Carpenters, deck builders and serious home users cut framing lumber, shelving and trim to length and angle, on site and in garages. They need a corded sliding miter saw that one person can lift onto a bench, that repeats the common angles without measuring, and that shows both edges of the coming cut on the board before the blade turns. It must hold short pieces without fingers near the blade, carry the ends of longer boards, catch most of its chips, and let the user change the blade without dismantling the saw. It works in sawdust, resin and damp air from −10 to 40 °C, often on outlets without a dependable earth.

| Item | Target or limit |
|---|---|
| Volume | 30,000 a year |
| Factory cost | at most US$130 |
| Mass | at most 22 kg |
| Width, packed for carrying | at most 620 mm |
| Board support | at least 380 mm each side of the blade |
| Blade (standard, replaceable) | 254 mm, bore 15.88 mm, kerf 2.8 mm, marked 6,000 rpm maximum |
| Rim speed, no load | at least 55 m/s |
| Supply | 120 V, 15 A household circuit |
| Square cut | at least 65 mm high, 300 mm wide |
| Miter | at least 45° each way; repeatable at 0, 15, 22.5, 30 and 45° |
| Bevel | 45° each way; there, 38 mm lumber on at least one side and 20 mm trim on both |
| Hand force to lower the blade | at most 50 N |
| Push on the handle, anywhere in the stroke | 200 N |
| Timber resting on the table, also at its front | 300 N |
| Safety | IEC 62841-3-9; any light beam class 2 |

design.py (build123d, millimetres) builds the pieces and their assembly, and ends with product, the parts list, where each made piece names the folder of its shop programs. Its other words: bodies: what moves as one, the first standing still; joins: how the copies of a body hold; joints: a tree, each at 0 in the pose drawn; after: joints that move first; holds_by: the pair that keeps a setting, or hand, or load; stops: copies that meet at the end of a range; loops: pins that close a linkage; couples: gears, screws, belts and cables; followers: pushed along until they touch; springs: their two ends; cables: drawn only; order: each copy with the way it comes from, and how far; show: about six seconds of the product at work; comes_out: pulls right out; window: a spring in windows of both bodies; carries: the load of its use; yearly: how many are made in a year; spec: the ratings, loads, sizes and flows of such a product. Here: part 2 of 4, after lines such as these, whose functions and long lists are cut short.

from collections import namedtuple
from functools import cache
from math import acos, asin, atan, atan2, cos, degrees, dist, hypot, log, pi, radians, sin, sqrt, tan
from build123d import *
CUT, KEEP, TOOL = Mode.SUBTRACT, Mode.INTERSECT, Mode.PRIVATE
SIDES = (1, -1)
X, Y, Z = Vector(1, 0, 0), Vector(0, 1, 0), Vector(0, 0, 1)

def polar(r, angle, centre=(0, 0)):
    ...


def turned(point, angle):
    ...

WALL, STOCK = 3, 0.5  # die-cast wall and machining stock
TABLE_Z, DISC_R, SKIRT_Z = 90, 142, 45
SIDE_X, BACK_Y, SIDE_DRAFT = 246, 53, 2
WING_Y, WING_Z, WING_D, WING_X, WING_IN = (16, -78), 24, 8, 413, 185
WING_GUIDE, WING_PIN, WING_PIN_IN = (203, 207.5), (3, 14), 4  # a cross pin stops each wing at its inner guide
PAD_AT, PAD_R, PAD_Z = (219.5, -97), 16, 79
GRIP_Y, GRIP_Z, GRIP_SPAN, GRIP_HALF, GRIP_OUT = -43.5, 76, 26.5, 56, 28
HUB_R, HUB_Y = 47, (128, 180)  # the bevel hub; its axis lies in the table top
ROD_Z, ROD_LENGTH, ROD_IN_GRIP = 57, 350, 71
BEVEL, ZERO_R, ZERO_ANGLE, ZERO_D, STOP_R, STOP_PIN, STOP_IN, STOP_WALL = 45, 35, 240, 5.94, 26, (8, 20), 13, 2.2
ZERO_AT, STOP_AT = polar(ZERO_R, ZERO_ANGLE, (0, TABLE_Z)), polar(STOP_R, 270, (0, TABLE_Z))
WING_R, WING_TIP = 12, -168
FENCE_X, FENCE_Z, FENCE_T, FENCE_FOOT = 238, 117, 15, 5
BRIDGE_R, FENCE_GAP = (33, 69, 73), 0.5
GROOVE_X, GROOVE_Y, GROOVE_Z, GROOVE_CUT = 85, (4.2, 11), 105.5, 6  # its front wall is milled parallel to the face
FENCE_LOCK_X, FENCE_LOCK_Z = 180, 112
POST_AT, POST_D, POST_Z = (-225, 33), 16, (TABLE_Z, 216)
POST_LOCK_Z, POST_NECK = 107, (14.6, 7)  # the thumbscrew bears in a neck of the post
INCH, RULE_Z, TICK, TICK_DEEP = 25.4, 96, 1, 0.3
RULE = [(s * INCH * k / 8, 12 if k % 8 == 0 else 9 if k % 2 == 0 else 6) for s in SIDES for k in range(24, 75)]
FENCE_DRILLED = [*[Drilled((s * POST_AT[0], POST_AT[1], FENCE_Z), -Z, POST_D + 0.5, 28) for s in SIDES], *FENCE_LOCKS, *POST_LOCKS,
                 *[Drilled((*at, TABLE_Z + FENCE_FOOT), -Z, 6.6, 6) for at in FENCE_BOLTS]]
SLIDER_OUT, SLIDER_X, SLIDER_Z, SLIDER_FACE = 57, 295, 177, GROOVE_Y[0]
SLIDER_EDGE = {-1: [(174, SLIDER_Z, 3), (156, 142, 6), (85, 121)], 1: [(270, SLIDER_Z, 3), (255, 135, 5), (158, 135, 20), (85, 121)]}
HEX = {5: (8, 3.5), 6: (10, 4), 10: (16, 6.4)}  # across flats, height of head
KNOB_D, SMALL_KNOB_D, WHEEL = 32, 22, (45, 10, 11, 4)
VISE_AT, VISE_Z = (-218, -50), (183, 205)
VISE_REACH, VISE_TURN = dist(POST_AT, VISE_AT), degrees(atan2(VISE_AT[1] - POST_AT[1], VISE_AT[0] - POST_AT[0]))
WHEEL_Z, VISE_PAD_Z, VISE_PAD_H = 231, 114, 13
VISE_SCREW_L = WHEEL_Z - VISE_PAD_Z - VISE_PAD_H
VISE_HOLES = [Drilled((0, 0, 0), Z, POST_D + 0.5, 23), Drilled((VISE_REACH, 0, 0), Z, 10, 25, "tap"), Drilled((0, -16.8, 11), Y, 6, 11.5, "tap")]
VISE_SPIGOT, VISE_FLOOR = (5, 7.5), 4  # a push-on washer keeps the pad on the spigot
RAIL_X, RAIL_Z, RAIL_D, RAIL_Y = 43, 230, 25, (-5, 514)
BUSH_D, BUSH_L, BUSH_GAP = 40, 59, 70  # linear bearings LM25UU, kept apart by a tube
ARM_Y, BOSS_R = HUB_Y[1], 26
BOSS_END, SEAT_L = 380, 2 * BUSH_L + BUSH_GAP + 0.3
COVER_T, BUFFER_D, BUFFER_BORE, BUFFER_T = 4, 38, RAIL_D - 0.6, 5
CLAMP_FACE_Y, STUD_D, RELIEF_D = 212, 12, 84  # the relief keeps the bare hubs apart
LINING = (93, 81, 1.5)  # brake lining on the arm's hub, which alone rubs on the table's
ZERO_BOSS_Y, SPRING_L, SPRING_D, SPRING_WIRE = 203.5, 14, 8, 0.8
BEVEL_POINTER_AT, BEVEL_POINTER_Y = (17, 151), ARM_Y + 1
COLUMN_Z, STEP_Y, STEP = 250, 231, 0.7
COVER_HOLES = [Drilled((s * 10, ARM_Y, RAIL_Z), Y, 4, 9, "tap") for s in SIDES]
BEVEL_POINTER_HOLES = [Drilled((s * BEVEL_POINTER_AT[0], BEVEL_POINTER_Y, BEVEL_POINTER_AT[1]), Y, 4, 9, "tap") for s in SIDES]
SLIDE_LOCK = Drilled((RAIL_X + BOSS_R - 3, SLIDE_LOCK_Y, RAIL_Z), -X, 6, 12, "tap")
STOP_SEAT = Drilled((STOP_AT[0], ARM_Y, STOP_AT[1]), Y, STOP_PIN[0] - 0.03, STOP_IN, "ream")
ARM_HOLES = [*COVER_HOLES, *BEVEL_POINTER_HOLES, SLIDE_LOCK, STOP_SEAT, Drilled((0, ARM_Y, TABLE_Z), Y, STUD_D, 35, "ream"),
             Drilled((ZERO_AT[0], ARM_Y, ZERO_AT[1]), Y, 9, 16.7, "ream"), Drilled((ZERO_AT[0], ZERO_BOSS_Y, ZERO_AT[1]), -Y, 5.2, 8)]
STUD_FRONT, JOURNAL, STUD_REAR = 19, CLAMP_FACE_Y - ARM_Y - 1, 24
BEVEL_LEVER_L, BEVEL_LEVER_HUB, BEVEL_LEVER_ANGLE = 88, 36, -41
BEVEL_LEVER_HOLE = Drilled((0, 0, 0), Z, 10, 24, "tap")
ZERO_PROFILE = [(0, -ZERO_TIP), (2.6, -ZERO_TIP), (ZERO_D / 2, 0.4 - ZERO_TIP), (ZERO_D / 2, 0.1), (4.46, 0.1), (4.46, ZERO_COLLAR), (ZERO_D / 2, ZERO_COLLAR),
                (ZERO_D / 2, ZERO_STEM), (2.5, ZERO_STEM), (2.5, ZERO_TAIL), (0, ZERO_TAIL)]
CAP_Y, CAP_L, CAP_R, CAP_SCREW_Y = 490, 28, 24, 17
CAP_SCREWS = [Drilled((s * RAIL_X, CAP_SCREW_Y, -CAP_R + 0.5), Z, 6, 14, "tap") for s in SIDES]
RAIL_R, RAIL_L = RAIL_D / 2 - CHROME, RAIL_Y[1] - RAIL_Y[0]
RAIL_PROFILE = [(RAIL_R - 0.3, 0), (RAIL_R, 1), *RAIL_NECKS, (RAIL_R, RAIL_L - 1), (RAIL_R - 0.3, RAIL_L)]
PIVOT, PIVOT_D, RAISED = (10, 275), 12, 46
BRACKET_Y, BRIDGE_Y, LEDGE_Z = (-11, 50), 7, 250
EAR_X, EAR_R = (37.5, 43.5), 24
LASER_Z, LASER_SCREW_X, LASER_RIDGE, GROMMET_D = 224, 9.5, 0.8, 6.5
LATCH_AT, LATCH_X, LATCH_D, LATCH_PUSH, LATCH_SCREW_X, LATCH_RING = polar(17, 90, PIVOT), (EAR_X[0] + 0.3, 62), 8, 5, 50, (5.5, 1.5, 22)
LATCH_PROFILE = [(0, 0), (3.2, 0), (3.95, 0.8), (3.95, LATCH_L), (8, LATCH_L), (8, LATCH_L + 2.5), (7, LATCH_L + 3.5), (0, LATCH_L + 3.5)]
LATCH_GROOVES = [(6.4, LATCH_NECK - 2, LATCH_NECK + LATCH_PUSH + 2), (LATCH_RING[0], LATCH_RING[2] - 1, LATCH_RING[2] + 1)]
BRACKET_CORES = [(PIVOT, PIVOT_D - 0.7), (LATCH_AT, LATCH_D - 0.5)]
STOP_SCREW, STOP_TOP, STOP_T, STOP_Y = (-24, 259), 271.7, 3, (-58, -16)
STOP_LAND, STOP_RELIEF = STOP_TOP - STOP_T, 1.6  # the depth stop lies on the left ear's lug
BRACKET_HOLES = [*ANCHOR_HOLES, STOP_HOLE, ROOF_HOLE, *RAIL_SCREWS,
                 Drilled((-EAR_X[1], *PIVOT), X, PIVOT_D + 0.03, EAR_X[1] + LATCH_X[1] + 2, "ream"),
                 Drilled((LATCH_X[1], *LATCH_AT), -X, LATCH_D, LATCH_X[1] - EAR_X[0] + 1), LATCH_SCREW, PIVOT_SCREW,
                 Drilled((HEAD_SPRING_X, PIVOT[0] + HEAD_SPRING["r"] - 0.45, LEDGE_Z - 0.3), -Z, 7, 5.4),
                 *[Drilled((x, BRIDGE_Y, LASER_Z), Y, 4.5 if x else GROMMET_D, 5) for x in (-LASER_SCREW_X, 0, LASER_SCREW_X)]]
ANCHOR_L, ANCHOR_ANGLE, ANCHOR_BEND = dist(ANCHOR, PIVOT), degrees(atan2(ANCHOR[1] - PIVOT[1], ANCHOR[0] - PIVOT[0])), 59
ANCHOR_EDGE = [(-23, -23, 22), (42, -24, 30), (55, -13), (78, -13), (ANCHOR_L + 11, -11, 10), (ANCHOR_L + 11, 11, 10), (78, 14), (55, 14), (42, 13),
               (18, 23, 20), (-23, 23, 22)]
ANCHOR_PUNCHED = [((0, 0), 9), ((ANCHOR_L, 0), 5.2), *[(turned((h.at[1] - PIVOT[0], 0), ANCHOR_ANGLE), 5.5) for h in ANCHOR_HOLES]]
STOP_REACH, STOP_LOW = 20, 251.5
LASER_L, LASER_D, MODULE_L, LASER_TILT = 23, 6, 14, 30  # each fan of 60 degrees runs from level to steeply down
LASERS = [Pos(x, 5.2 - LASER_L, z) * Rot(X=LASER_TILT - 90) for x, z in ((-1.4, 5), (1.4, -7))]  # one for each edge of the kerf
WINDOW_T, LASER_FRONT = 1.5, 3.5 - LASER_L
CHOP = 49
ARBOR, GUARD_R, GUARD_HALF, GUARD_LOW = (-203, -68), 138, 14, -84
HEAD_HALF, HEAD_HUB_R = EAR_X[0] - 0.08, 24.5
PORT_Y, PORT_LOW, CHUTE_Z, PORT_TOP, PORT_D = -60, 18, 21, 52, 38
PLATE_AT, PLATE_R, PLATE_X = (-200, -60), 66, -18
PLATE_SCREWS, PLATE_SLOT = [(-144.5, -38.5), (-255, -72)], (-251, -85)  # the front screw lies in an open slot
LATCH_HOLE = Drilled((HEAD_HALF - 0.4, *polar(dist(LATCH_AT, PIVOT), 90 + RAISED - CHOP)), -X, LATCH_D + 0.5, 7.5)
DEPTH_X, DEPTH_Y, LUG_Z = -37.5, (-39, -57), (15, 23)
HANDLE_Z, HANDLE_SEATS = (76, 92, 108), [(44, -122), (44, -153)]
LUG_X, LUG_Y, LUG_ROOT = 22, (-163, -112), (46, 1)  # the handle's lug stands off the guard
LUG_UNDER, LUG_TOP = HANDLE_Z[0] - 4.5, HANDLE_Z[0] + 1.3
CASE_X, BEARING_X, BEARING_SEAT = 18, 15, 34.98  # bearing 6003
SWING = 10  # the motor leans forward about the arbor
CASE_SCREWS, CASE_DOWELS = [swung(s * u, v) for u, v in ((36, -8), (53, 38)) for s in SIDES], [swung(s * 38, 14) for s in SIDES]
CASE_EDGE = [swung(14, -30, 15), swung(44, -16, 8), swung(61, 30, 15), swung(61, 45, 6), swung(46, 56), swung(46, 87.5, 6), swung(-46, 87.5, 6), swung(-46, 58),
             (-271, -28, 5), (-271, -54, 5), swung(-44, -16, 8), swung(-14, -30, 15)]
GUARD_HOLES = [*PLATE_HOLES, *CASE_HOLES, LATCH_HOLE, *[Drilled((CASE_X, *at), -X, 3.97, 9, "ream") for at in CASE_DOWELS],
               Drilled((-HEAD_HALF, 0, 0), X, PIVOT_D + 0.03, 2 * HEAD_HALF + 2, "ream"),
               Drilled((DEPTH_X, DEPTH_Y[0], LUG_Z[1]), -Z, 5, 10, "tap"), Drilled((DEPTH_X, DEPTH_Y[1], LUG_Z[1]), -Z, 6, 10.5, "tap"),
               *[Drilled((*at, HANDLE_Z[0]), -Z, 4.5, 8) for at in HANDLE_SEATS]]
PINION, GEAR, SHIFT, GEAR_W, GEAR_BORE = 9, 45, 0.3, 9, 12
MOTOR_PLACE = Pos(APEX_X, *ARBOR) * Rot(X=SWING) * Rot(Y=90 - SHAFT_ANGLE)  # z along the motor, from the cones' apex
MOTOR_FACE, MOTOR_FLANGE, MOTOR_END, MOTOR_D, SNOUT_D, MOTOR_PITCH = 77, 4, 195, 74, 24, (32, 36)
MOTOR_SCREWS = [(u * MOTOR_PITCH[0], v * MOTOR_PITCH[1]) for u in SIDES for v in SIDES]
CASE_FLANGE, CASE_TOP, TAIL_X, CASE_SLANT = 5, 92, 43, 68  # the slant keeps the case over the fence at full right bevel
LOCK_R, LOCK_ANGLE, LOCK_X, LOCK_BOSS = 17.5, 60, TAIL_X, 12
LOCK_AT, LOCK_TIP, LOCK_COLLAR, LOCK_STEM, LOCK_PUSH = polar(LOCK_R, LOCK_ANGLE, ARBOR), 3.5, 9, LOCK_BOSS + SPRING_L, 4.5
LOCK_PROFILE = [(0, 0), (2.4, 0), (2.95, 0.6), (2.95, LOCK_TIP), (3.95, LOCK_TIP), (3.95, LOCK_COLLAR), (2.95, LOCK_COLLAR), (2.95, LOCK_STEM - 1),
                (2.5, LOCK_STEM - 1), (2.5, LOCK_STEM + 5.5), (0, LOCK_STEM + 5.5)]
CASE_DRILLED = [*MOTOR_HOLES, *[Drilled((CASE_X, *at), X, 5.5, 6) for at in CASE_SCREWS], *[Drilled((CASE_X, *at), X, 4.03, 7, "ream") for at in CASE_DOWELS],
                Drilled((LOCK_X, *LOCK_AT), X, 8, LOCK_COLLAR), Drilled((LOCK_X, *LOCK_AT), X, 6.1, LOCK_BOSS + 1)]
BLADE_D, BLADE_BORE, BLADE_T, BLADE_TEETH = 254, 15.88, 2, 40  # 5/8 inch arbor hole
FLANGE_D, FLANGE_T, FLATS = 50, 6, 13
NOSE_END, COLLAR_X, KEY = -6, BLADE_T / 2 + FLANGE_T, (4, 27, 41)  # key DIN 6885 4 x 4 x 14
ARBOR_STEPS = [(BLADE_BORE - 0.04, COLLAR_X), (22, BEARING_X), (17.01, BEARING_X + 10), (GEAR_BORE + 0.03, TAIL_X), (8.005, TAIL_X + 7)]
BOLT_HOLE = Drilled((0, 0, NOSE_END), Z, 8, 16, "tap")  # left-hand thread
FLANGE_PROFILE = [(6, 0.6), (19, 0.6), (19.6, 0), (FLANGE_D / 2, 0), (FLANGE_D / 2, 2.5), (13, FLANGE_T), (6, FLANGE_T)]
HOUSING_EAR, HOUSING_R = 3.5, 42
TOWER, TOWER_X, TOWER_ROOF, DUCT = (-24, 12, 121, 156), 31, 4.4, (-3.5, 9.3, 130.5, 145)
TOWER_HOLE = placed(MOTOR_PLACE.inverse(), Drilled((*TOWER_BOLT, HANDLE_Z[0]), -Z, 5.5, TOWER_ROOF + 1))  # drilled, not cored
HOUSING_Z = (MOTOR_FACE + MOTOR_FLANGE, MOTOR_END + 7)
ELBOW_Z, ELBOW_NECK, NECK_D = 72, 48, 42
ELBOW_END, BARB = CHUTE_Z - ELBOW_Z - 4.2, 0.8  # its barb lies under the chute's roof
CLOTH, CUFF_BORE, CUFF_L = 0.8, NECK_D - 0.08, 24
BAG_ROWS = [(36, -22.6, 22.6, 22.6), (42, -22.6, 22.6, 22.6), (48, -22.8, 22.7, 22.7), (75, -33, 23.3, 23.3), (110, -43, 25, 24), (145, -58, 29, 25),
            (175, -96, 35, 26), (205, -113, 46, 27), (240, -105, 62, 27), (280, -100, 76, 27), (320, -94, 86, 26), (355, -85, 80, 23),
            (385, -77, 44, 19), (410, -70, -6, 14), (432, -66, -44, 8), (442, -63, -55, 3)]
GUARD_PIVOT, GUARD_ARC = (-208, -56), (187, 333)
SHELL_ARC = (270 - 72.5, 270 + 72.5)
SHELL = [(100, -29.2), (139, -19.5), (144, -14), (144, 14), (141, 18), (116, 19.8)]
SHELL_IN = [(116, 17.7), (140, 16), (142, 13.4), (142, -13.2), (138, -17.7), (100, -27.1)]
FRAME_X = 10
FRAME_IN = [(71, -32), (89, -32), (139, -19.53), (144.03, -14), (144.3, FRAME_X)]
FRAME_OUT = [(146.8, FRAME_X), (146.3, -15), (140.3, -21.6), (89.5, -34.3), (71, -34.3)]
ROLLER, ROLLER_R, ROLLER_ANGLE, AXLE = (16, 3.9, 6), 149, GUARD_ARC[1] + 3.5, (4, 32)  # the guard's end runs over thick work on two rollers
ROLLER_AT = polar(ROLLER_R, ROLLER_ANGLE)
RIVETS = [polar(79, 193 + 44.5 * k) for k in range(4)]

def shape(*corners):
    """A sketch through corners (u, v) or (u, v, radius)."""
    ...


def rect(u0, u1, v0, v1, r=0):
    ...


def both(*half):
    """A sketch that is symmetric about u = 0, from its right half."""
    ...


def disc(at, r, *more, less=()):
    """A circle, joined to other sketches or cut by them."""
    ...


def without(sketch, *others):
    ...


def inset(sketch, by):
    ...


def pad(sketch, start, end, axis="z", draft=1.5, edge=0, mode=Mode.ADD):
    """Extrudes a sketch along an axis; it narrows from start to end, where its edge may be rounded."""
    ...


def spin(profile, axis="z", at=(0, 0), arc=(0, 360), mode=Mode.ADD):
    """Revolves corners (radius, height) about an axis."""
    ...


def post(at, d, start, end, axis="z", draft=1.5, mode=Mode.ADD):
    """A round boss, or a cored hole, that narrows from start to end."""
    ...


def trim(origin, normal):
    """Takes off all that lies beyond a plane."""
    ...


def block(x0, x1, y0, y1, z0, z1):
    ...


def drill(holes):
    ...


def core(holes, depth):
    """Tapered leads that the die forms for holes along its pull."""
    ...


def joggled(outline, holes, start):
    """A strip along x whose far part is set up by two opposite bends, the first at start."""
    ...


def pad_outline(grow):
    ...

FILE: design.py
def make_grip_core():
    """Along z from the neck; moulded over the lock rod."""
    with BuildPart() as grip:
        spin([(4, 0), (11, 0, 1), (11, 10), (7.5, 10.2), (7.5, 69.7), (20, 70), (20, 74, 2), (0, 75), (0, ROD_IN_GRIP), (4, ROD_IN_GRIP)])
        spin([(7, 0), (9, 0), (8.8, 7), (7.2, 7)], mode=CUT)
    return grip.part


def make_grip_sleeve():
    with BuildPart() as sleeve:
        with BuildSketch(Plane.XZ):
            with BuildLine():
                ThreePointArc((12, 10), (23, 46), (20, 70))
                Polyline((20, 70), (7.5, 69.7), (7.5, 10.2), (11, 10), (12, 10))
            make_face()
        revolve(axis=Axis.Z)
    return sleeve.part

def make_side_handle():
    """Origin on its back, between its screws."""
    top = TABLE_Z - GRIP_Z
    with BuildPart() as handle:
        pad(rect(-GRIP_HALF, GRIP_HALF, -8, top, 2), 0, GRIP_OUT + 1, "x", SIDE_DRAFT)
        pad(shape((-1, -GRIP_HALF - 1), (GRIP_OUT, -GRIP_HALF - 1, 8), (GRIP_OUT, GRIP_HALF + 1, 8), (-1, GRIP_HALF + 1)), -20, 20, draft=0, mode=KEEP)
        trim((GRIP_OUT, 0, top - 5), (0.8, 0, -0.6))
        pad(rect(-GRIP_HALF + 3.6, GRIP_HALF - 3.6, -12, top - 3.6), GRIP_OUT, 3, "x", 0.6, mode=CUT)
        for v in SIDES:
            post((v * GRIP_SPAN, 0), 4.6, 3, 0, "x", 1, CUT)
    return handle.part


def make_corner_pad():
    high = TABLE_Z - PAD_Z
    with BuildPart() as part:
        pad(pad_outline(0), 0, high, edge=1.5)
        pad(pad_outline(-2.5), 0, high - 2.5, mode=CUT)
        post((0, 0), 6.5, high - 2, 0)
        post((0, 0), 2.4, 0, high - 2.5, draft=0.6, mode=CUT)
    return part.part


def wing_path(side):
    """Corners of a wing's centre line."""
    top = TABLE_Z - WING_D / 2
    return [(side * WING_IN, WING_Y[0], WING_Z), (side * WING_X, WING_Y[0], WING_Z), (side * WING_X, WING_Y[0] - 6, top), (side * WING_X, WING_TIP - 10, top),
            (side * WING_X, WING_Y[1], WING_Z), (side * WING_IN, WING_Y[1], WING_Z)]


def wing_pin(side):
    """The stop pin's place in the rear leg; it stands parallel to the wing's upright."""
    start, foot, top = map(Vector, wing_path(side)[:3])
    return Plane(start + side * WING_PIN_IN * X, z_dir=top - foot).location * Pos(Z=-WING_PIN[1] / 2)


def make_wing(side):
    with BuildPart() as wing:
        with BuildLine() as path:
            FilletPolyline(*wing_path(side), radius=WING_R)
        with BuildSketch(Plane(wing_path(side)[0], z_dir=X)):
            Circle(WING_D / 2)
        sweep(path=path.line)
        add(wing_pin(side) * Solid.make_cylinder(WING_PIN[0] / 2, WING_PIN[1]), mode=CUT)
    return wing.part


@cache
def cast_fence():
    low = TABLE_Z + FENCE_GAP
    with BuildPart() as hollow:
        spin([(BRIDGE_R[0] + 3, low), (BRIDGE_R[2] - 3, low), (BRIDGE_R[2] - 3.7, FENCE_Z - 3.4)])
        pad(rect(-80, 80, 3.5, 80), low, FENCE_Z, mode=KEEP)
    with BuildPart() as fence:
        pad(rect(0, FENCE_X, -2 * STOCK, FENCE_T), low, FENCE_Z, draft=1)
        pad(shape((147, 10), (FENCE_X, 10), (FENCE_X, 46, 8), (190, 40), (147, 36, 6)), low, TABLE_Z + FENCE_FOOT, draft=1)
        pad(shape((149, 17), (FENCE_X - 2, 17), (FENCE_X - 2, 44, 8), (190, 38), (149, 34, 6)), low, TABLE_Z, draft=1)
        pad(rect(FENCE_LOCK_X - 7, FENCE_LOCK_X + 7, 12, 19.3), low, FENCE_Z, draft=1)
        pad(disc((-POST_AT[0], POST_AT[1]), 12.8, rect(-POST_AT[0] - 6, -POST_AT[0] + 6, POST_AT[1], POST_AT[1] + 15.3)), low, FENCE_Z, draft=1)
        pad(rect(-POST_AT[0] - 3.5, -POST_AT[0] + 3.5, 12, POST_AT[1]), low, FENCE_Z, draft=1)
        pad(rect(BRIDGE_R[2] + 3, FENCE_X - 4, 3.5, 11.5), low, GROOVE_Z - WALL, mode=CUT)
        pad(rect(BRIDGE_R[2] + 3, FENCE_X + 1, GROOVE_Y[0] + 0.3, GROOVE_Y[1] + 0.2), FENCE_Z, GROOVE_Z, draft=1, mode=CUT)
        post((-POST_AT[0], POST_AT[1]), POST_D - 0.2, FENCE_Z, TABLE_Z, mode=CUT)
        mirror(about=Plane.YZ)
        spin([(0, low), (BRIDGE_R[2], low), (BRIDGE_R[2] - 0.7, FENCE_Z), (0, FENCE_Z)], arc=(3, 177))
        spin([(0, low), (BRIDGE_R[0] - 0.2, low), (BRIDGE_R[0], low + 2.5), (BRIDGE_R[1], FENCE_Z), (0, FENCE_Z)], mode=CUT)
        add(hollow.part, mode=CUT)
    return fence.part


def make_fence():
    with BuildPart() as fence:
        add(cast_fence())
        trim((0, 0, 0), -Y)
        with BuildSketch(Plane.XZ):
            for x, length in RULE:
                with Locations((x, RULE_Z + length / 2)):
                    SlotCenterToCenter(length, TICK, rotation=90)
        extrude(amount=-TICK_DEEP, mode=CUT)
        with BuildSketch(Plane.XY.offset(GROOVE_Z)):
            with Locations([(s * FENCE_X, GROOVE_Y[0] + GROOVE_CUT / 2) for s in SIDES]):
                SlotCenterToCenter(2 * (FENCE_X - GROOVE_X), GROOVE_CUT)
        extrude(amount=FENCE_Z - GROOVE_Z, mode=CUT)
        drill(FENCE_DRILLED)
    return fence.part


def make_sliding_fence(side):
    flip = lambda *corners: shape(*[(side * c[0], *c[1:]) for c in corners])
    face = flip((85, FENCE_Z), (SLIDER_X, FENCE_Z), (SLIDER_X, SLIDER_Z, 2), *SLIDER_EDGE[side])
    with BuildPart() as slider:
        pad(face, SLIDER_FACE, 21, "y", 1)
        trim((0, 21, FENCE_Z + 6), (0, 1, 0.25))
        trim((side * 85, 6, 0), (-side * 0.12, 1, 0))
        pad(face, SLIDER_FACE, 0, "y", 1)
        pad(without(inset(face, 2.6), rect(-110, 110, 0, 200)), 22, WALL, "y", 1, mode=CUT)
        # tongue, with the groove that the thumbscrew keeps it by
        pad(flip((150, GROOVE_Z + 0.2), (SLIDER_X - 2, GROOVE_Z + 0.2), (SLIDER_X - 2, FENCE_Z + 1), (150, FENCE_Z + 1)), SLIDER_FACE, GROOVE_Y[1] - 0.2,
            "y", 1)
        x0, x1 = FENCE_LOCK_X - 3.1, FENCE_LOCK_X + SLIDER_OUT + 3.1
        pad(flip((x0, FENCE_LOCK_Z - 3.2), (x1, FENCE_LOCK_Z - 3.2), (x1, FENCE_LOCK_Z + 3.2), (x0, FENCE_LOCK_Z + 3.2)), GROOVE_Y[1], GROOVE_Y[1] - 2.5, "y",
            1, mode=CUT)
    return slider.part


# ---------------------------------------------------------------- knobs and vise
def hexagon(flats):
    return shape(*[polar(flats / sqrt(3), 60 * k) for k in range(6)])


def knob_skirt(d, thread=6):
    return HEX[thread][1] - 4 - 0.1 * d


def make_knob(d, thread=6, neck=10, lobes=6):
    """A lobed knob moulded over a hexagon head, whose underside is z = 0."""
    flats, high = HEX[thread]
    top, skirt, hub = high + 2.5, knob_skirt(d, thread), flats / sqrt(3) + 2.2
    with BuildSketch() as star:
        Circle(d / 2)
        scallop = 12 * d / lobes ** 2
        with PolarLocations(0.44 * d + scallop, lobes, 180 / lobes):
            Circle(scallop, mode=CUT)
        fillet(star.vertices(), 0.1 * d)
    with BuildPart() as knob:
        pad(star.sketch, skirt, top, draft=3, edge=0.06 * d)
        if d > SMALL_KNOB_D:
            post((0, 0), 0.88 * d - 5, skirt, top - 2.5, draft=2, mode=CUT)
        spin([(0, top - 1), (hub, top - 1), (hub - 0.3, -2), (thread / 2 + 3, -4), (thread / 2 + 2.7, -neck), (0, -neck)])
        pad(hexagon(flats), 0, high, draft=0, mode=CUT)
        post((0, 0), thread, 0, -neck, draft=0, mode=CUT)
    return knob.part


@cache
def cast_vise_arm():
    """Origin on the post, at its underside."""
    high = VISE_Z[1] - VISE_Z[0]
    with BuildPart() as arm:
        pad(shape((0, -11), (VISE_REACH, -9), (VISE_REACH, 9), (0, 11)), 0, high - 1, edge=1.5)
        pad(disc((0, 0), 13.5, rect(-6, 6, -17, 0)), 0, high, draft=1)
        post((VISE_REACH, 0), 21, 0, high)
        pad(rect(14, VISE_REACH - 11, -5.2, 5.2, 2), 0, high - 4, draft=2.2, edge=1, mode=CUT)
        core(VISE_HOLES[:2], high)
    return arm.part


def make_vise_arm():
    with BuildPart() as arm:
        add(cast_vise_arm())
        drill(VISE_HOLES)
    return arm.part


def make_rod(d, length):
    with BuildPart() as rod:
        post((0, 0), d, 0, length, draft=0)
    return rod.part


def make_vise_post():
    (d, wide), z = POST_NECK, POST_LOCK_Z - POST_Z[0]
    with BuildPart() as part:
        post((0, 0), POST_D, 0, POST_Z[1] - POST_Z[0], draft=0)
        spin([(d / 2, z - wide / 2), (POST_D, z - wide / 2), (POST_D, z + wide / 2), (d / 2, z + wide / 2)], mode=CUT)
    return part.part


def vise_spigot():
    r, tip = VISE_SPIGOT[0] / 2, -VISE_SCREW_L - VISE_SPIGOT[1]
    return [(0, tip), (r - 0.5, tip), (r, tip + 1), (r, -VISE_SCREW_L)]


def make_vise_screw():
    with BuildPart() as screw:
        spin([*vise_spigot(), (5, -VISE_SCREW_L), (5, 0), (0, 0)])
        pad(hexagon(HEX[10][0]), 0, HEX[10][1], draft=0)
    return screw.part


def make_vise_pad():
    h, r = VISE_PAD_H, VISE_SPIGOT[0] / 2 + 0.15
    with BuildPart() as part:
        spin([(r, h), (8, h, 1), (10.5, 7, 5), (23.5, 3, 1.5), (24, 0), (20.5, 0), (20.3, 1.6), (7.2, 5.3), (7, h - VISE_FLOOR), (r + 0.1, h - VISE_FLOOR)])
    return part.part


# ---------------------------------------------------------------- bevel arm, rails and pivot bracket
def column(wall):
    return both((43 - 0.8 * wall, TABLE_Z + 10 + 5 * wall), (42 - wall, 160, 60), (60 - wall, 212), (RAIL_X, COLUMN_Z - 0.75 * wall))

@cache
def cast_bevel_arm():
    face, seat, boss = ARM_Y - STOCK, ARM_Y + SEAT_L, lambda y: BOSS_R - (y - ARM_Y) / 80
    with BuildPart() as arm:
        pad(column(0), ARM_Y, 286, "y", 1)
        pad(column(4.3), 287, ARM_Y + 3.5, "y", 1, mode=CUT)
        pad(shape((208, 90), (212, 130, 80), (236, 180, 90), (284, 215), (262, 262), (300, 262), (300, 90)), -80, 80, "x", 0, mode=CUT)
        for end in (face, 208):
            post((0, TABLE_Z), 2 * HUB_R, ARM_Y, end, "y")
        post((0, TABLE_Z), 2 * HUB_R - 7.2, 216, ARM_Y + 6, "y", mode=CUT)
        for s in SIDES:
            spin([(0, ARM_Y), (boss(ARM_Y) + STEP, ARM_Y), (boss(STEP_Y) + STEP, STEP_Y), (boss(STEP_Y), STEP_Y), (boss(seat + 4), seat + 4, 2),
                  (19.5, seat + 6), (19, BOSS_END), (0, BOSS_END)], "y", (s * RAIL_X, RAIL_Z), (32 * s - 90, 32 * s + 270))
        pad(rect(-RAIL_X, RAIL_X, COLUMN_Z - 2.5, COLUMN_Z + STEP), ARM_Y, STEP_Y, "y", 1)
        pad(rect(RAIL_X, SLIDE_LOCK.at[0] + 2.2, RAIL_Z - 8.5, RAIL_Z + 8.5), ARM_Y, BOSS_END, "y", 0.64)
        for s in SIDES:
            post((s * RAIL_X, RAIL_Z), BUSH_D - 0.6, ARM_Y, seat - STOCK, "y", 0.6, CUT)
            post((s * RAIL_X, RAIL_Z), RAIL_D + 3, BOSS_END, seat - STOCK, "y", 0.6, CUT)
        recess = disc((0, TABLE_Z), 71, less=[disc((0, TABLE_Z), HUB_R + 1, rect(-80, 80, 0, TABLE_Z)), *[rect(s * 29.5, s * 80, 0, 170) for s in SIDES]])
        pad(recess, ARM_Y, BEVEL_POINTER_Y, "y", 10, mode=CUT)
        # bosses and ribs
        post((0, TABLE_Z), 25, ARM_Y + 5, CLAMP_FACE_Y, "y")
        pad(Pos(0, TABLE_Z) * Rot(Z=ZERO_ANGLE) * shape((ZERO_R - 8.5, -8.5, 8), (HUB_R - 2.2, -8.5), (HUB_R - 2.2, 8.5), (ZERO_R - 8.5, 8.5, 8)), ARM_Y + 5,
            ZERO_BOSS_Y, "y")
        post(STOP_AT, 16, ARM_Y + 5, ARM_Y + STOP_IN + 6, "y")
        pad(rect(-1.9, 1.9, TABLE_Z + 10, RAIL_Z - 8), ARM_Y + 3, ARM_Y + 24, "y")
        rib = pad(rect(11, HUB_R - 2.5, -1.8, 1.8), ARM_Y + 5, ARM_Y + 20, "y", mode=TOOL)
        add([Pos(Z=TABLE_Z) * Rot(Y=30 + 60 * k) * rib for k in range(4)])
        for hole in COVER_HOLES + BEVEL_POINTER_HOLES:
            post(hole.at[::2], 9.5, ARM_Y + 3, hole.at[1] + 15, "y")
        core([STOP_SEAT], STOP_IN)
        post((0, TABLE_Z), STUD_D - 0.6, ARM_Y, CLAMP_FACE_Y, "y", 1, CUT)
        post(ZERO_AT, 8.2, face, ARM_Y + 16, "y", mode=CUT)
        post((0, TABLE_Z), RELIEF_D, face, ARM_Y + 0.5, "y", 30, CUT)
    return arm.part


def make_bevel_arm():
    with BuildPart() as arm:
        add(cast_bevel_arm())
        trim((0, ARM_Y, 0), -Y)
        for s in SIDES:
            post((s * RAIL_X, RAIL_Z), BUSH_D, ARM_Y, ARM_Y + SEAT_L, "y", 0, CUT)
        r, back = LINING[1] / 2 - 0.1, ARM_Y + LINING[2]  # seat of the lining
        spin([(r, ARM_Y - 1), (HUB_R + 3, ARM_Y - 1), (HUB_R + 3, back), (r, back)], "y", (0, TABLE_Z), mode=CUT)
        drill(ARM_HOLES)
    return arm.part


def make_bearing_cover():
    with BuildPart() as cover:
        pad(disc((RAIL_X, 0), 23.5, disc((-RAIL_X, 0), 23.5), rect(-RAIL_X, RAIL_X, -19, 18)), 0, -COVER_T, "y")
        for s in SIDES:
            post((s * RAIL_X, 0), RAIL_D + 0.8, 0, -COVER_T, "y", 1, CUT)
            post((s * COVER_HOLES[0].at[0], 0), 4.6, 0, -COVER_T, "y", 1, CUT)
    return cover.part


def make_bevel_pointer():
    """Origin on the bevel axis."""
    x, z = BEVEL_POINTER_AT[0], BEVEL_POINTER_AT[1] - TABLE_Z
    with BuildPart() as pointer:
        pad(disc((0, 0), 70, less=[disc((0, 0), 55.5)]), 0, -2.5, "y")
        pad(both((28, 40), (28, 80)), 0, -3, "y", mode=KEEP)
        with BuildPart():
            pad(both((0, 49), (4, 60), (0, 62)), 0, -14, "y", 1)
            trim((0, -2.5, 62), (0, -1, 1))
        for s in SIDES:
            post((s * x, z), 4.5, 0, -2.5, "y", 0, CUT)
    return pointer.part


def make_bevel_stud():
    """. Along z from its front shoulder; M10 at both ends."""
    with BuildPart() as stud:
        spin([(0, -STUD_FRONT), (5, -STUD_FRONT), (5, 0), (STUD_D / 2 - 0.05, 0), (STUD_D / 2 - 0.05, JOURNAL), (5, JOURNAL), (5, JOURNAL + STUD_REAR),
              (0, JOURNAL + STUD_REAR)])
    return stud.part


@cache
def cast_bevel_lever():
    top = BEVEL_LEVER_HUB
    with BuildPart() as lever:
        blade = both((9, 0), (7, BEVEL_LEVER_L, 6))
        pad(blade, top, top - 8, draft=2, edge=1.5)
        pad(both((3.5, 50, 3), (3, BEVEL_LEVER_L - 5, 2.5)), top - 8, top, draft=2, mode=CUT)
        post((0, 0), 21, top, 0)
        post((0, 0), 14, top, top - 6, mode=CUT)
        core([BEVEL_LEVER_HOLE], 26)
    return lever.part


def make_bevel_lever():
    with BuildPart() as lever:
        add(cast_bevel_lever())
        drill([BEVEL_LEVER_HOLE])
    return lever.part


def make_zero_pin():
    """. Along z from the face of the hub; its tail is M5."""
    with BuildPart() as pin:
        spin(ZERO_PROFILE)
    return pin.part


def make_ring(outer, bore, length):
    with BuildPart() as ring:
        spin([(bore / 2, 0), (outer / 2, 0), (outer / 2, length), (bore / 2, length)])
    return ring.part


def make_rail():
    with BuildPart() as rail:
        spin([(0, 0), *RAIL_PROFILE, (0, RAIL_L)])
    return rail.part


@cache
def cast_rail_cap():
    """Origin between the rails, on its front face."""
    rim = lambda wall: disc((RAIL_X, 0), CAP_R - wall, disc((-RAIL_X, 0), CAP_R - wall), rect(-RAIL_X, RAIL_X, wall - 15, 15 - wall))
    depth = RAIL_Y[1] - CAP_Y
    with BuildPart() as cap:
        pad(rim(0), 0, CAP_L, "y", edge=4)
        pad(rim(2.6), 0, CAP_L - 4, "y", mode=CUT)
        for s in SIDES:
            post((s * RAIL_X, 0), 31.6, CAP_L - 3, 0, "y", 1)
            pad(rect(s * RAIL_X - 5.5, s * RAIL_X + 5.5, 1.5 - CAP_R, -12), CAP_L - 4, 11.5, "y", 2)
            pad(rect(s * 9 - 1.6, s * 9 + 1.6, -13, 13), CAP_L - 3, 3, "y", 1)
            post((s * RAIL_X, 0), RAIL_D - 0.5, 0, depth - STOCK, "y", 1, CUT)
        pad(rect(-29, 29, -1.6, 1.6), CAP_L - 3, 4, "y", 1)
        core(CAP_SCREWS, 9)
    return cap.part


def make_rail_cap():
    with BuildPart() as cap:
        add(cast_rail_cap())
        for s in SIDES:
            post((s * RAIL_X, 0), RAIL_D + 0.05, 0, RAIL_Y[1] - CAP_Y, "y", 0, CUT)
        drill(CAP_SCREWS)
    return cap.part


@cache
def cast_bracket():
    y, z = PIVOT
    with BuildPart() as bracket:
        for end in (BRIDGE_Y, BRACKET_Y[1]):
            pad(rect(-RAIL_X, RAIL_X, RAIL_Z - 16, LEDGE_Z), y, end, "y", 1)
        pad(rect(-32, 32, RAIL_Z - 12, LEDGE_Z - 3.4), BRACKET_Y[1], BRIDGE_Y + WALL, "y", 1, mode=CUT)
        for s in SIDES:
            with BuildPart() as ear:
                for end in (STOP_Y[0], 46):
                    pad(rect(s * (EAR_X[0] - 0.9), s * (EAR_X[1] + 0.9), RAIL_Z, 320), y, end, "y", 0.55)
                lug = [shape((0, 243), (STOP_Y[0] + 2, 257, 3), (STOP_Y[0] + 2, STOP_LAND + 0.3), (0, STOP_LAND + 1))] if s < 0 else []
                pad(disc(PIVOT, EAR_R, shape((-11, RAIL_Z), (45, RAIL_Z), (40, z + 3, 12), (y + 10, z + 21.5), (-12, z)), *lug), -50, 50, "x", 0, mode=KEEP)
            for end in BRACKET_Y:
                post((s * RAIL_X, RAIL_Z), 37.6, y, end, "y", 1)
            for end in (-4, 36):
                pad(rect(s * RAIL_X, s * (RAIL_X + 15), LEDGE_Z - 10, LEDGE_Z - 3), y, end, "y", 1)
        # boss for the lock pin and the pivot's set screw, and the lasers' ridge
        with BuildPart():
            for s in SIDES:
                pad(rect(EAR_X[1], LATCH_X[1], RAIL_Z, 320), y, y + s * 13, "y", 0.6)
            pad(disc(PIVOT, PIVOT_D, disc(LATCH_AT, 9)), 0, 70, "x", 0, mode=KEEP)
        for at, d in BRACKET_CORES:
            post(at, d, LATCH_X[1], EAR_X[0] + 1, "x", 1, CUT)
        for end in (BRIDGE_Y, y + WALL):
            pad(rect(-6, 6, LASER_Z - 20, RAIL_Z - 15), y, end, "y", 1)
        for z0, z1 in ((-19.8, -14), (12, 18)):
            pad(rect(-1.5, 1.5, LASER_Z + z0, LASER_Z + z1), BRIDGE_Y, BRIDGE_Y - LASER_RIDGE, "y", 40)
        for s in SIDES:
            post((s * RAIL_X, RAIL_Z), RAIL_D - 0.4, BRACKET_Y[1], RAIL_Y[0] + STOCK, "y", 0.6, CUT)
    return bracket.part


def make_bracket():
    with BuildPart() as bracket:
        add(cast_bracket())
        for s in SIDES:
            post((s * RAIL_X, RAIL_Z), RAIL_D + 0.05, BRACKET_Y[1], RAIL_Y[0], "y", 0, CUT)
        add([block(x0, x1, -70, 60, LEDGE_Z + 0.3, 320) for x0, x1 in ((-EAR_X[0], EAR_X[0]), (-50, -EAR_X[1]))], mode=CUT)
        add(block(-50, -30, -70, STOP_Y[1] + 1, STOP_LAND, 320), mode=CUT)
        x = STOP_RELIEF - EAR_X[1]
        pad(disc((x - 7, STOP_Y[1]), 7, rect(x - 14, x, -70, STOP_Y[1])), STOP_LAND - STOP_RELIEF, 320, draft=0, mode=CUT)
        drill(BRACKET_HOLES)
    return bracket.part


def make_lock_pin():
    """. Along z from its tip."""
    with BuildPart() as pin:
        spin(LATCH_PROFILE)
        for d, start, end in LATCH_GROOVES:
            spin([(d / 2, start), (5, start), (5, end), (d / 2, end)], mode=CUT)
    return pin.part


def make_anchor_plate():
    return joggled(shape(*ANCHOR_EDGE), ANCHOR_PUNCHED, ANCHOR_BEND)


def make_depth_stop():
    """An angle on the bracket's left lug; origin on its inner face, under the top."""
    t, top = STOP_T, STOP_TOP
    with BuildPart() as stop:
        pad(shape((0, STOP_LOW - top), (-t, STOP_LOW - top), (-t, 0, 1.5 * t), (STOP_REACH - t, 0), (STOP_REACH - t, -t), (0, -t, 0.5 * t)), *STOP_Y, "y", 0)
        post((STOP_SCREW[0], STOP_SCREW[1] - top), 5.5, 1, -5, "x", 0, CUT)
    return stop.part


def make_shoulder_screw(d, length, thread):
    with BuildPart() as screw:
        spin([(0, 3), (d / 2 + 3, 3, 2), (d / 2 + 3, 0), (d / 2, 0), (d / 2, -length), (2.5, -length), (2.5, -length - thread), (0, -length - thread)])
        pad(hexagon(3), 3, 1, draft=0, mode=CUT)
    return screw.part


def laser_window(grow):
    return both((4 + grow, -15 - grow, 3), (7.5 + grow, 14 + grow, 4))


def make_laser_housing():
    """Origin on the bracket's ridge."""
    with BuildPart() as housing:
        pad(both((11, -20, 5), (18.5, 2, 8), (17, 18, 6)), 0, -LASER_L, "y", 3, edge=2)
        pad(both((9.3, -17.8, 4), (16.3, 2.3, 8), (15, 15.8, 5)), 0, LASER_FRONT, "y", 3, mode=CUT)
        for s in SIDES:
            post((s * LASER_SCREW_X, 0), 8.7, 3 - LASER_L, 0, "y", 1)
            post((s * LASER_SCREW_X, 0), 4.04, 0, -6, "y", 0.55, CUT)
            post((s * LASER_SCREW_X, 0), 3.5, -6, 3 - LASER_L, "y", 0.6, CUT)
        for place in LASERS:  # each laser is aimed in a jig while the glue in its sloping cradle sets; under it, the slot for its light
            x, _, z = place.position
            with BuildPart():
                pad(rect(x - 2.2, x + 2.2, z, z + 8), 3 - LASER_L, 11 - LASER_L, "y", 1)
                trim((place * Pos(Y=-1.5)).position, place.y_axis.direction)
                add(place * Pos(Z=-5) * Solid.make_cylinder(LASER_D / 2 + 0.04, 20), mode=CUT)
            pad(rect(x - 1.5, x + 1.5, z - 7, z + 0.3), -LASER_L, LASER_FRONT, "y", 0, mode=CUT)
        pad(laser_window(0.4), -LASER_L, WINDOW_T - LASER_L, "y", 0, mode=CUT)
    return housing.part


def make_laser_window():
    with BuildPart() as window:
        pad(laser_window(0), 0, WINDOW_T, draft=0)
    return window.part


# ---------------------------------------------------------------- head
def guard_room():
    """Room for the blade, the chips and the spring, open downward."""
    low = -135
    with BuildPart() as blade:
        pad(rect(-11.9, 11.9, ARBOR[0] - GUARD_R + 3.5, -60), low, 70, draft=0.7)
        pad(disc(ARBOR, GUARD_R - 5, shape((ARBOR[0] - GUARD_R + 3, low), (ARBOR[0] - GUARD_R + 5.1, ARBOR[1] + 4), (-100, 15), (-50, 15), (-50, low))), -20,
            20, "x", 0, mode=KEEP)
    with BuildPart() as hub:
        pad(rect(-32.6, 32.6, -24, 70), low, 30, draft=0.7)
        pad(disc((0, 0), 21.8, shape((-23, low), (-21.7, 2), (0, 12.5), (80, 12.5), (80, low))), -40, 40, "x", 0, mode=KEEP)
    with BuildPart() as room:
        pad(shape((-22.4, -2), (29.4, -2), (29.4, -72), (11, -108), (-11, -108), (-22.4, -76)), low, CHUTE_Z, draft=0.7)
        add([blade.part, hub.part])
        post((0, PORT_Y), PORT_D - 0.6, PORT_LOW, PORT_TOP, draft=0.6)
    return room.part


def guard_gap(left):
    """Room for the lower guard under the handle's lug, when the work lifts it."""
    with BuildPart() as gap:
        pad(rect(left, LUG_X + 0.7, LUG_Y[0] - 1.2, LUG_Y[1] + 1.2), LUG_TOP, -5, draft=0.5)
        trim((0, LUG_Y[0], LUG_ROOT[0]), (0, LUG_ROOT[1] - LUG_ROOT[0], LUG_Y[0] - LUG_Y[1]))
    return gap.part

@cache
def cast_upper_guard():
    side = shape((0, 24.2), (-110, 24.2), (-140, -66), (-38, -66, 3), (-30, -28, 10), (-12, -19), (0, 0))
    tail = shape((0, 6), (34, 6), *[turned((y, z), RAISED) for y, z in ((33, LEDGE_Z - PIVOT[1] - 0.9), (23, LEDGE_Z - PIVOT[1] - 0.7), (0, -14))])
    with BuildPart() as guard:
        with BuildPart():
            pad(side, 0, -24, "x", 1)
            pad(side, 0, 31, "x", 1)
            trim((-24, -77, 0), (-34, -10, 0))
            trim((31, -73, 0), (36, -17, 0))
        with BuildPart():
            pad(shape((0, 8), (-112, 8), (-112, -17), (0, -17)), -13, -26.5, "x", 2)
            trim((-26.5, -68, 0), (-40, -12, 0))
        with BuildPart():
            spin([(0, -GUARD_HALF), (GUARD_R - 0.3, -GUARD_HALF, 7), (GUARD_R, 0), (GUARD_R - 0.3, GUARD_HALF, 7), (0, GUARD_HALF)], "x", ARBOR)
            trim((0, 0, GUARD_LOW), -Z)
            add(block(-20, 20, -125, 0, -66, -100), mode=CUT)
        for s in SIDES:
            post((0, 0), 2 * HEAD_HUB_R + 0.6, 0, s * (HEAD_HALF - 1.9), "x", 0.7)
            post((0, 0), 21, s * (HEAD_HALF - 3), s * HEAD_HALF + (s > 0) * STOCK, "x", 3)
            pad(tail, 0, s * (HEAD_HALF - 2.2), "x", 0.6)
        post(LATCH_HOLE.at[1:], 14.5, HEAD_HALF - 3, LATCH_HOLE.at[0], "x", 3)
        spin([(0, 20), (23, 20), (23, 38), (24.5, 39), (24.5, 43), (23, 44), (23, 46), (24, 47), (24, 50), (22.5, PORT_TOP), (0, PORT_TOP)], at=(0, PORT_Y))
        pad(rect(DEPTH_Y[1] - 9, DEPTH_Y[0] + 8, LUG_Z[0] - 0.4, LUG_Z[1] + 0.7, 2), -18, DEPTH_X - 7.5, "x", 1)
        # left face: ring round the mounting plate, its pads, the arrow
        spin([(PLATE_R + 2, -13), (PLATE_R + 2.3, PLATE_X + 0.3), (PLATE_R + 4, PLATE_X + 0.3), (PLATE_R + 18, -GUARD_HALF), (PLATE_R + 18, -13)], "x",
             PLATE_AT, (20, 190))
        for at in PLATE_SCREWS:
            post(at, 14, -13, PLATE_X, "x")
        for bar in ([(-281, -8), (-299, -6), (-301, -15), (-282, -19)], [(-283, -22), (-302, -18), (-304, -26), (-284, -29)],
                    [(-283, -32), (-307, -28), (-303, -37), (-296, -40)]):
            pad(shape(*bar), -13.5, -15, "x", 10)
        # right face: seat of the gear case and lug for the handle
        pad(shape(*CASE_EDGE), 0, CASE_X + STOCK, "x", 1)
        pad(inset(shape(*CASE_EDGE), 5), CASE_X + 1, GUARD_HALF + 0.1, "x", mode=CUT)
        for at in CASE_SCREWS + CASE_DOWELS:
            post(at, 15, GUARD_HALF, CASE_X + STOCK, "x")
        post(ARBOR, 44, 12, BEARING_X + 10, "x")
        with BuildPart():
            (y0, y1), (z0, z1) = LUG_Y, LUG_ROOT
            pad(shape((y0, z0 - 34), (y1, z1 - 34), (y1, LUG_TOP), (y0, LUG_TOP)), GUARD_HALF - 0.7, 58, "x", 1)
            trim((58, 0, 40), (2, 0, -1))
            pad(rect(y0 + 4, y1 - 4, -40, LUG_UNDER + 0.25), 59, LUG_X + 4, "x", 1, mode=CUT)
            pad(shape((y0 + 4.6, -40), (y1 - 4.6, -40), (y1 - 4.6, z1 - 1), (y0 + 4.6, z0 - 9)), LUG_X + 4, GUARD_HALF - 0.7, "x", 1, mode=CUT)
            add(guard_gap(0), mode=CUT)
        add([guard_room(), guard_gap(GUARD_HALF - 0.8)], mode=CUT)
        pad(disc(ARBOR, 36, rect(ARBOR[0] - 36, ARBOR[0] + 36, -110, ARBOR[1])), -20, -5, "x", 0, mode=CUT)
        post(ARBOR, 34.4, BEARING_X + 10, BEARING_X + STOCK, "x", mode=CUT)
        post(ARBOR, 29, BEARING_X + 1, 5, "x", mode=CUT)
    return guard.part


def make_upper_guard():
    with BuildPart() as guard:
        add(cast_upper_guard())
        pad(without(inset(shape(*CASE_EDGE), -3), disc(ARBOR, 22.5)), CASE_X, CASE_X + 1, "x", 0, mode=CUT)
        post(ARBOR, BEARING_SEAT, BEARING_X + 10, BEARING_X, "x", 0, CUT)
        post((0, PORT_Y), PORT_D, PORT_TOP, PORT_LOW, draft=0, mode=CUT)
        trim((0, 0, HANDLE_Z[0]), Z)
        post((0, 0), 24, HEAD_HALF, HEAD_HALF + 1, "x", 0, CUT)
        add(block(DEPTH_X - 8, DEPTH_X + 10, -80, -28, LUG_Z[1], LUG_Z[1] + 2), mode=CUT)
        drill(GUARD_HOLES)
    return guard.part


def case_body(wall):
    """The gear case without its flange; with a wall, the room in it."""
    face, lean = MOTOR_PLACE * Pos(Z=MOTOR_FACE - 2.5 * wall if wall else MOTOR_FACE + STOCK), Pos(*ARBOR) * Rot(Z=SWING)
    with BuildPart() as body:
        pad(lean * rect(wall - 18, 18 - wall, 0, 45), CASE_X, CASE_TOP - wall, "x", 1)
        trim((face * Pos(X=SNOUT_D / 2 + 5 - wall)).position, face.x_axis.direction)
        pad(lean * rect(wall - 45.5, 45.5 - wall, 30 + wall, 87 - wall, 6 - wall), CASE_X, CASE_TOP - wall, "x", 1)
        post(ARBOR, 57.4 - 1.6 * wall, CASE_X, TAIL_X + 3 - wall, "x", 1)
        for at, d, end in ((ARBOR, 29, TAIL_X + 11), (LOCK_AT, 14, LOCK_X + LOCK_BOSS)):  # bosses of the tail bearing and the spindle lock
            post(at, d, end + 5, TAIL_X, "x", mode=CUT) if wall else post(at, d, TAIL_X + 1, end, "x")
        trim(face.position, face.z_axis.direction)
        trim((CASE_SLANT - 1.4 * wall, *ARBOR), (1, *polar(1, RAISED - CHOP - 90)))
    return body.part


@cache
def cast_gear_case():
    with BuildPart() as case:
        add(case_body(0))
        pad(shape(*CASE_EDGE), CASE_X, CASE_X + CASE_FLANGE, "x", 1)
        add(case_body(WALL), mode=CUT)
        post(LOCK_AT, 7.4, LOCK_X, LOCK_X + LOCK_COLLAR, "x", mode=CUT)
        post(ARBOR, 21.4, TAIL_X, TAIL_X + 7 - STOCK, "x", mode=CUT)
        post(ARBOR, 15, TAIL_X, TAIL_X + 8, "x", mode=CUT)
    return case.part


def make_gear_case():
    with BuildPart() as case:
        add(cast_gear_case())
        face = MOTOR_PLACE * Pos(Z=MOTOR_FACE)
        trim(face.position, face.z_axis.direction)
        add(face * Pos(Z=-8.5) * Solid.make_cylinder(SNOUT_D / 2 + 0.02, 9), mode=CUT)
        post(ARBOR, 22, TAIL_X, TAIL_X + 7, "x", 0, CUT)
        drill(CASE_DRILLED)
    return case.part


def make_arbor():
    """. Along z, which is the head's x."""
    with BuildPart() as arbor:
        start = NOSE_END
        for d, end in ARBOR_STEPS:
            post((0, 0), d, start, end, draft=0)
            start = end
        add([block(s * FLATS / 2, s * 9, -9, 9, NOSE_END, COLLAR_X) for s in SIDES], mode=CUT)
        with BuildSketch(Plane.YZ.offset(GEAR_BORE / 2 - 2.5)):
            with Locations((0, sum(KEY[1:]) / 2)):
                SlotOverall(KEY[2] - KEY[1], KEY[0], rotation=90)
        extrude(amount=4, mode=CUT)
        drill([BOLT_HOLE])
    return arbor.part


def make_spindle_lock():
    """Along z from its tip; its tail is M5."""
    with BuildPart() as pin:
        spin(LOCK_PROFILE)
    return pin.part


def flange_bore():
    x = FLATS / 2 + 0.05
    return without(disc((0, 0), BLADE_BORE / 2 + 0.25), rect(x, 9, -9, 9), rect(-9, -x, -9, 9))


def make_flange():
    """. Its rim, at z = 0, grips the blade."""
    with BuildPart() as flange:
        spin(FLANGE_PROFILE)
        pad(flange_bore(), 0, FLANGE_T, draft=0, mode=CUT)
    return flange.part


def housing_vents():
    """Outlets for the motor's air."""
    vents = [pad(rect(36, 46, y - 2.5, y + 2.5), HOUSING_Z[0] - 1, HOUSING_Z[0] + 16, draft=2, mode=TOOL) for y in (-10, 0, 10)]
    return [Rot(Z=90 * k) * vent for k in range(4) for vent in vents]


def housing_body():
    z0, z1 = HOUSING_Z
    return spin([(0, z0), (HOUSING_R, z0), (HOUSING_R - 1.5, z1 - 22), (HOUSING_R - 3, z1, 10), (0, z1)], mode=TOOL)


def housing_duct():
    return pad(rect(*DUCT, 2), -90, -35, "x", 0.6, mode=TOOL)


def housing_bay():
    """Room for the nut under the tower's roof, open to the front."""
    with BuildPart() as bay:
        pad(rect(-100, -20, TOWER[2] + 2.5, 170), -45, DUCT[0] - 2.5, "y", 0.6)
        plan = shape((TOWER_X + 2, -280), (100, -280), (100, -200), (TOWER_X + 3.2, -200))
        add(MOTOR_PLACE.inverse() * pad(plan, 0, HANDLE_Z[0] - TOWER_ROOF, draft=0, mode=TOOL), mode=KEEP)
        add(housing_body(), mode=CUT)
    return bay.part


@cache
def moulded_motor_housing():
    (z0, z1), tip = HOUSING_Z, hypot(*MOTOR_PITCH) + 6.5
    ear = shape((30, -14), (tip, -6, 5), (tip, 6, 5), (30, 14))
    with BuildPart() as tower:
        pad(rect(*TOWER, 2), -30, -90, "x", 0.6)
        add(MOTOR_PLACE.inverse() * block(TOWER_X, 100, -300, -150, 0, HANDLE_Z[0]), mode=KEEP)
        pad(rect(*DUCT[:2], TOWER[2] + 2.8, DUCT[2] - 2.2), -90, -41.5, "x", 0.6, mode=CUT)
        add(housing_bay(), mode=CUT)
    with BuildPart() as housing:
        add([housing_body(), tower.part])
        for x, y in MOTOR_SCREWS:
            add(Rot(Z=degrees(atan2(y, x))) * pad(ear, z0, z0 + HOUSING_EAR, mode=TOOL))
            post((x, y), 5.6, z0, z0 + HOUSING_EAR, mode=CUT)
        spin([(0, z0), (HOUSING_R - 2.5, z0), (HOUSING_R - 4, z1 - 22), (HOUSING_R - 5.4, z1 - 2.5, 5), (0, z1 - 2.5)], mode=CUT)
        add([*housing_vents(), housing_duct()], mode=CUT)
        for k in range(-3, 4):
            half = sqrt(27 ** 2 - (7 * k) ** 2)
            pad(rect(7 * k - 1.8, 7 * k + 1.8, -half, half, 1.5), z1, z1 - 2.5, mode=CUT)
    return housing.part


def make_motor_housing():
    with BuildPart() as housing:
        add(moulded_motor_housing())
        drill([TOWER_HOLE])
    return housing.part


def elbow_body(wall):
    """A mitred elbow with its origin at the bend; with a wall, the way through it."""
    down, bend = PORT_TOP - ELBOW_Z, 90 - RAISED
    mitre = Vector(0, sin(radians(bend / 2)), cos(radians(bend / 2)))
    r, spigot = NECK_D / 2 - wall, 1.02 * PORT_D / 2 - wall
    with BuildPart() as lower:
        spin([(0, ELBOW_END), (spigot, ELBOW_END), (spigot, down + wall / 2), (r, down + 2 * wall), (r, 10), (0, 10)])
        trim((0, 0, 0), mitre)
    with BuildPart() as upper:
        add(Rot(X=-bend) * post((0, 0), 2 * r, ELBOW_NECK, -10, draft=0, mode=TOOL))
        trim((0, 0, 0), -mitre)
    return lower.part, upper.part


def make_dust_elbow():
    with BuildPart() as elbow:
        add(elbow_body(0))
        r = PORT_D / 2
        spin([(r, ELBOW_END), (r + BARB, ELBOW_END + 3), (r + BARB, ELBOW_END + 4), (r, ELBOW_END + 4)])
        add(elbow_body(2), mode=CUT)
    return elbow.part


def bag_form(side, cloth):
    """Half of the bag along x, bulging toward z, less a thickness of cloth."""
    rows = [*BAG_ROWS[:-1], (BAG_ROWS[-1][0] - cloth, *BAG_ROWS[-1][1:])]
    sections = []
    for x, low, high, half in rows:
        mid, a, rise = side * (low + high) / 2, (high - low) / 2 - cloth, Z * (half - cloth) * pi / 10
        arc = Edge.make_spline([(x, mid + a * cos(k * pi / 10), (half - cloth) * sin(k * pi / 10)) for k in range(11)], [rise, -rise],
                               parameters=list(range(11)), scale=False)
        sections.append(Wire([arc, Edge.make_line(arc @ 1, arc @ 0)]))
    return Solid.make_loft(sections, ruled=True)


def make_bag_cuff():
    return make_ring(CUFF_BORE + 2 * CLOTH, CUFF_BORE, CUFF_L)


def make_bag_panel(side):
    with BuildPart() as panel:
        add(bag_form(side, 0))
        add(bag_form(side, CLOTH), mode=CUT)
    return panel.part


def sector(r0, r1, a0, a1, corner):
    mid = (a0 + a1) / 2
    with BuildSketch() as sketch:
        with BuildLine():
            ThreePointArc(polar(r1, a0), polar(r1, mid), polar(r1, a1))
            ThreePointArc(polar(r0, a0), polar(r0, mid), polar(r0, a1))
            Line(polar(r0, a0), polar(r1, a0))
            Line(polar(r0, a1), polar(r1, a1))
        make_face()
        if corner:
            fillet(sketch.vertices(), corner)
    return sketch.sketch


def make_guard_frame():
    with BuildPart() as frame:
        spin(FRAME_IN + FRAME_OUT, "x", arc=(GUARD_ARC[0] - 2, GUARD_ARC[1] + 2))
        pad(sector(60, 160, GUARD_ARC[0], GUARD_ARC[1], 0), FRAME_X, -42, "x", 1, mode=KEEP)
        for k in range(4):
            pad(sector(104, 130, 198 + 33 * k, 223 + 33 * k, 7), -35, -20, "x", 1, mode=CUT)
        for k in range(7):
            pad(sector(134, 156, 203 + 18.5 * k, 213 + 18.5 * k, 5), -26, FRAME_X + 1, "x", 1, mode=CUT)
        for at in RIVETS:
            post(at, 4.2, FRAME_OUT[-1][1], FRAME_IN[0][1], "x", 0, CUT)
        # eye for the rollers' axle
        root = shape(polar(144.6, ROLLER_ANGLE - 8), polar(145, ROLLER_ANGLE), polar(153, ROLLER_ANGLE - 0.6), polar(146.4, ROLLER_ANGLE - 8))
        pad(disc(ROLLER_AT, 4.5, root), FRAME_X, -FRAME_X, "x", 0.6)
        post(ROLLER_AT, AXLE[0] + 0.25, FRAME_X, -FRAME_X, "x", 0, CUT)
    return frame.part


def make_roller():
    """."""
    outer, bore, wide = ROLLER
    with BuildPart() as roller:
        spin([(bore / 2, 0), (outer / 2, 0, 0.5), (outer / 2, wide, 0.5), (bore / 2, wide)])
        spin([(4, wide), (6, wide), (5.9, 2), (4.1, 2)], mode=CUT)
    return roller.part


def make_guard_shell():
    with BuildPart() as shell:
        spin(SHELL + SHELL_IN, "x", arc=SHELL_ARC)
    return shell.part
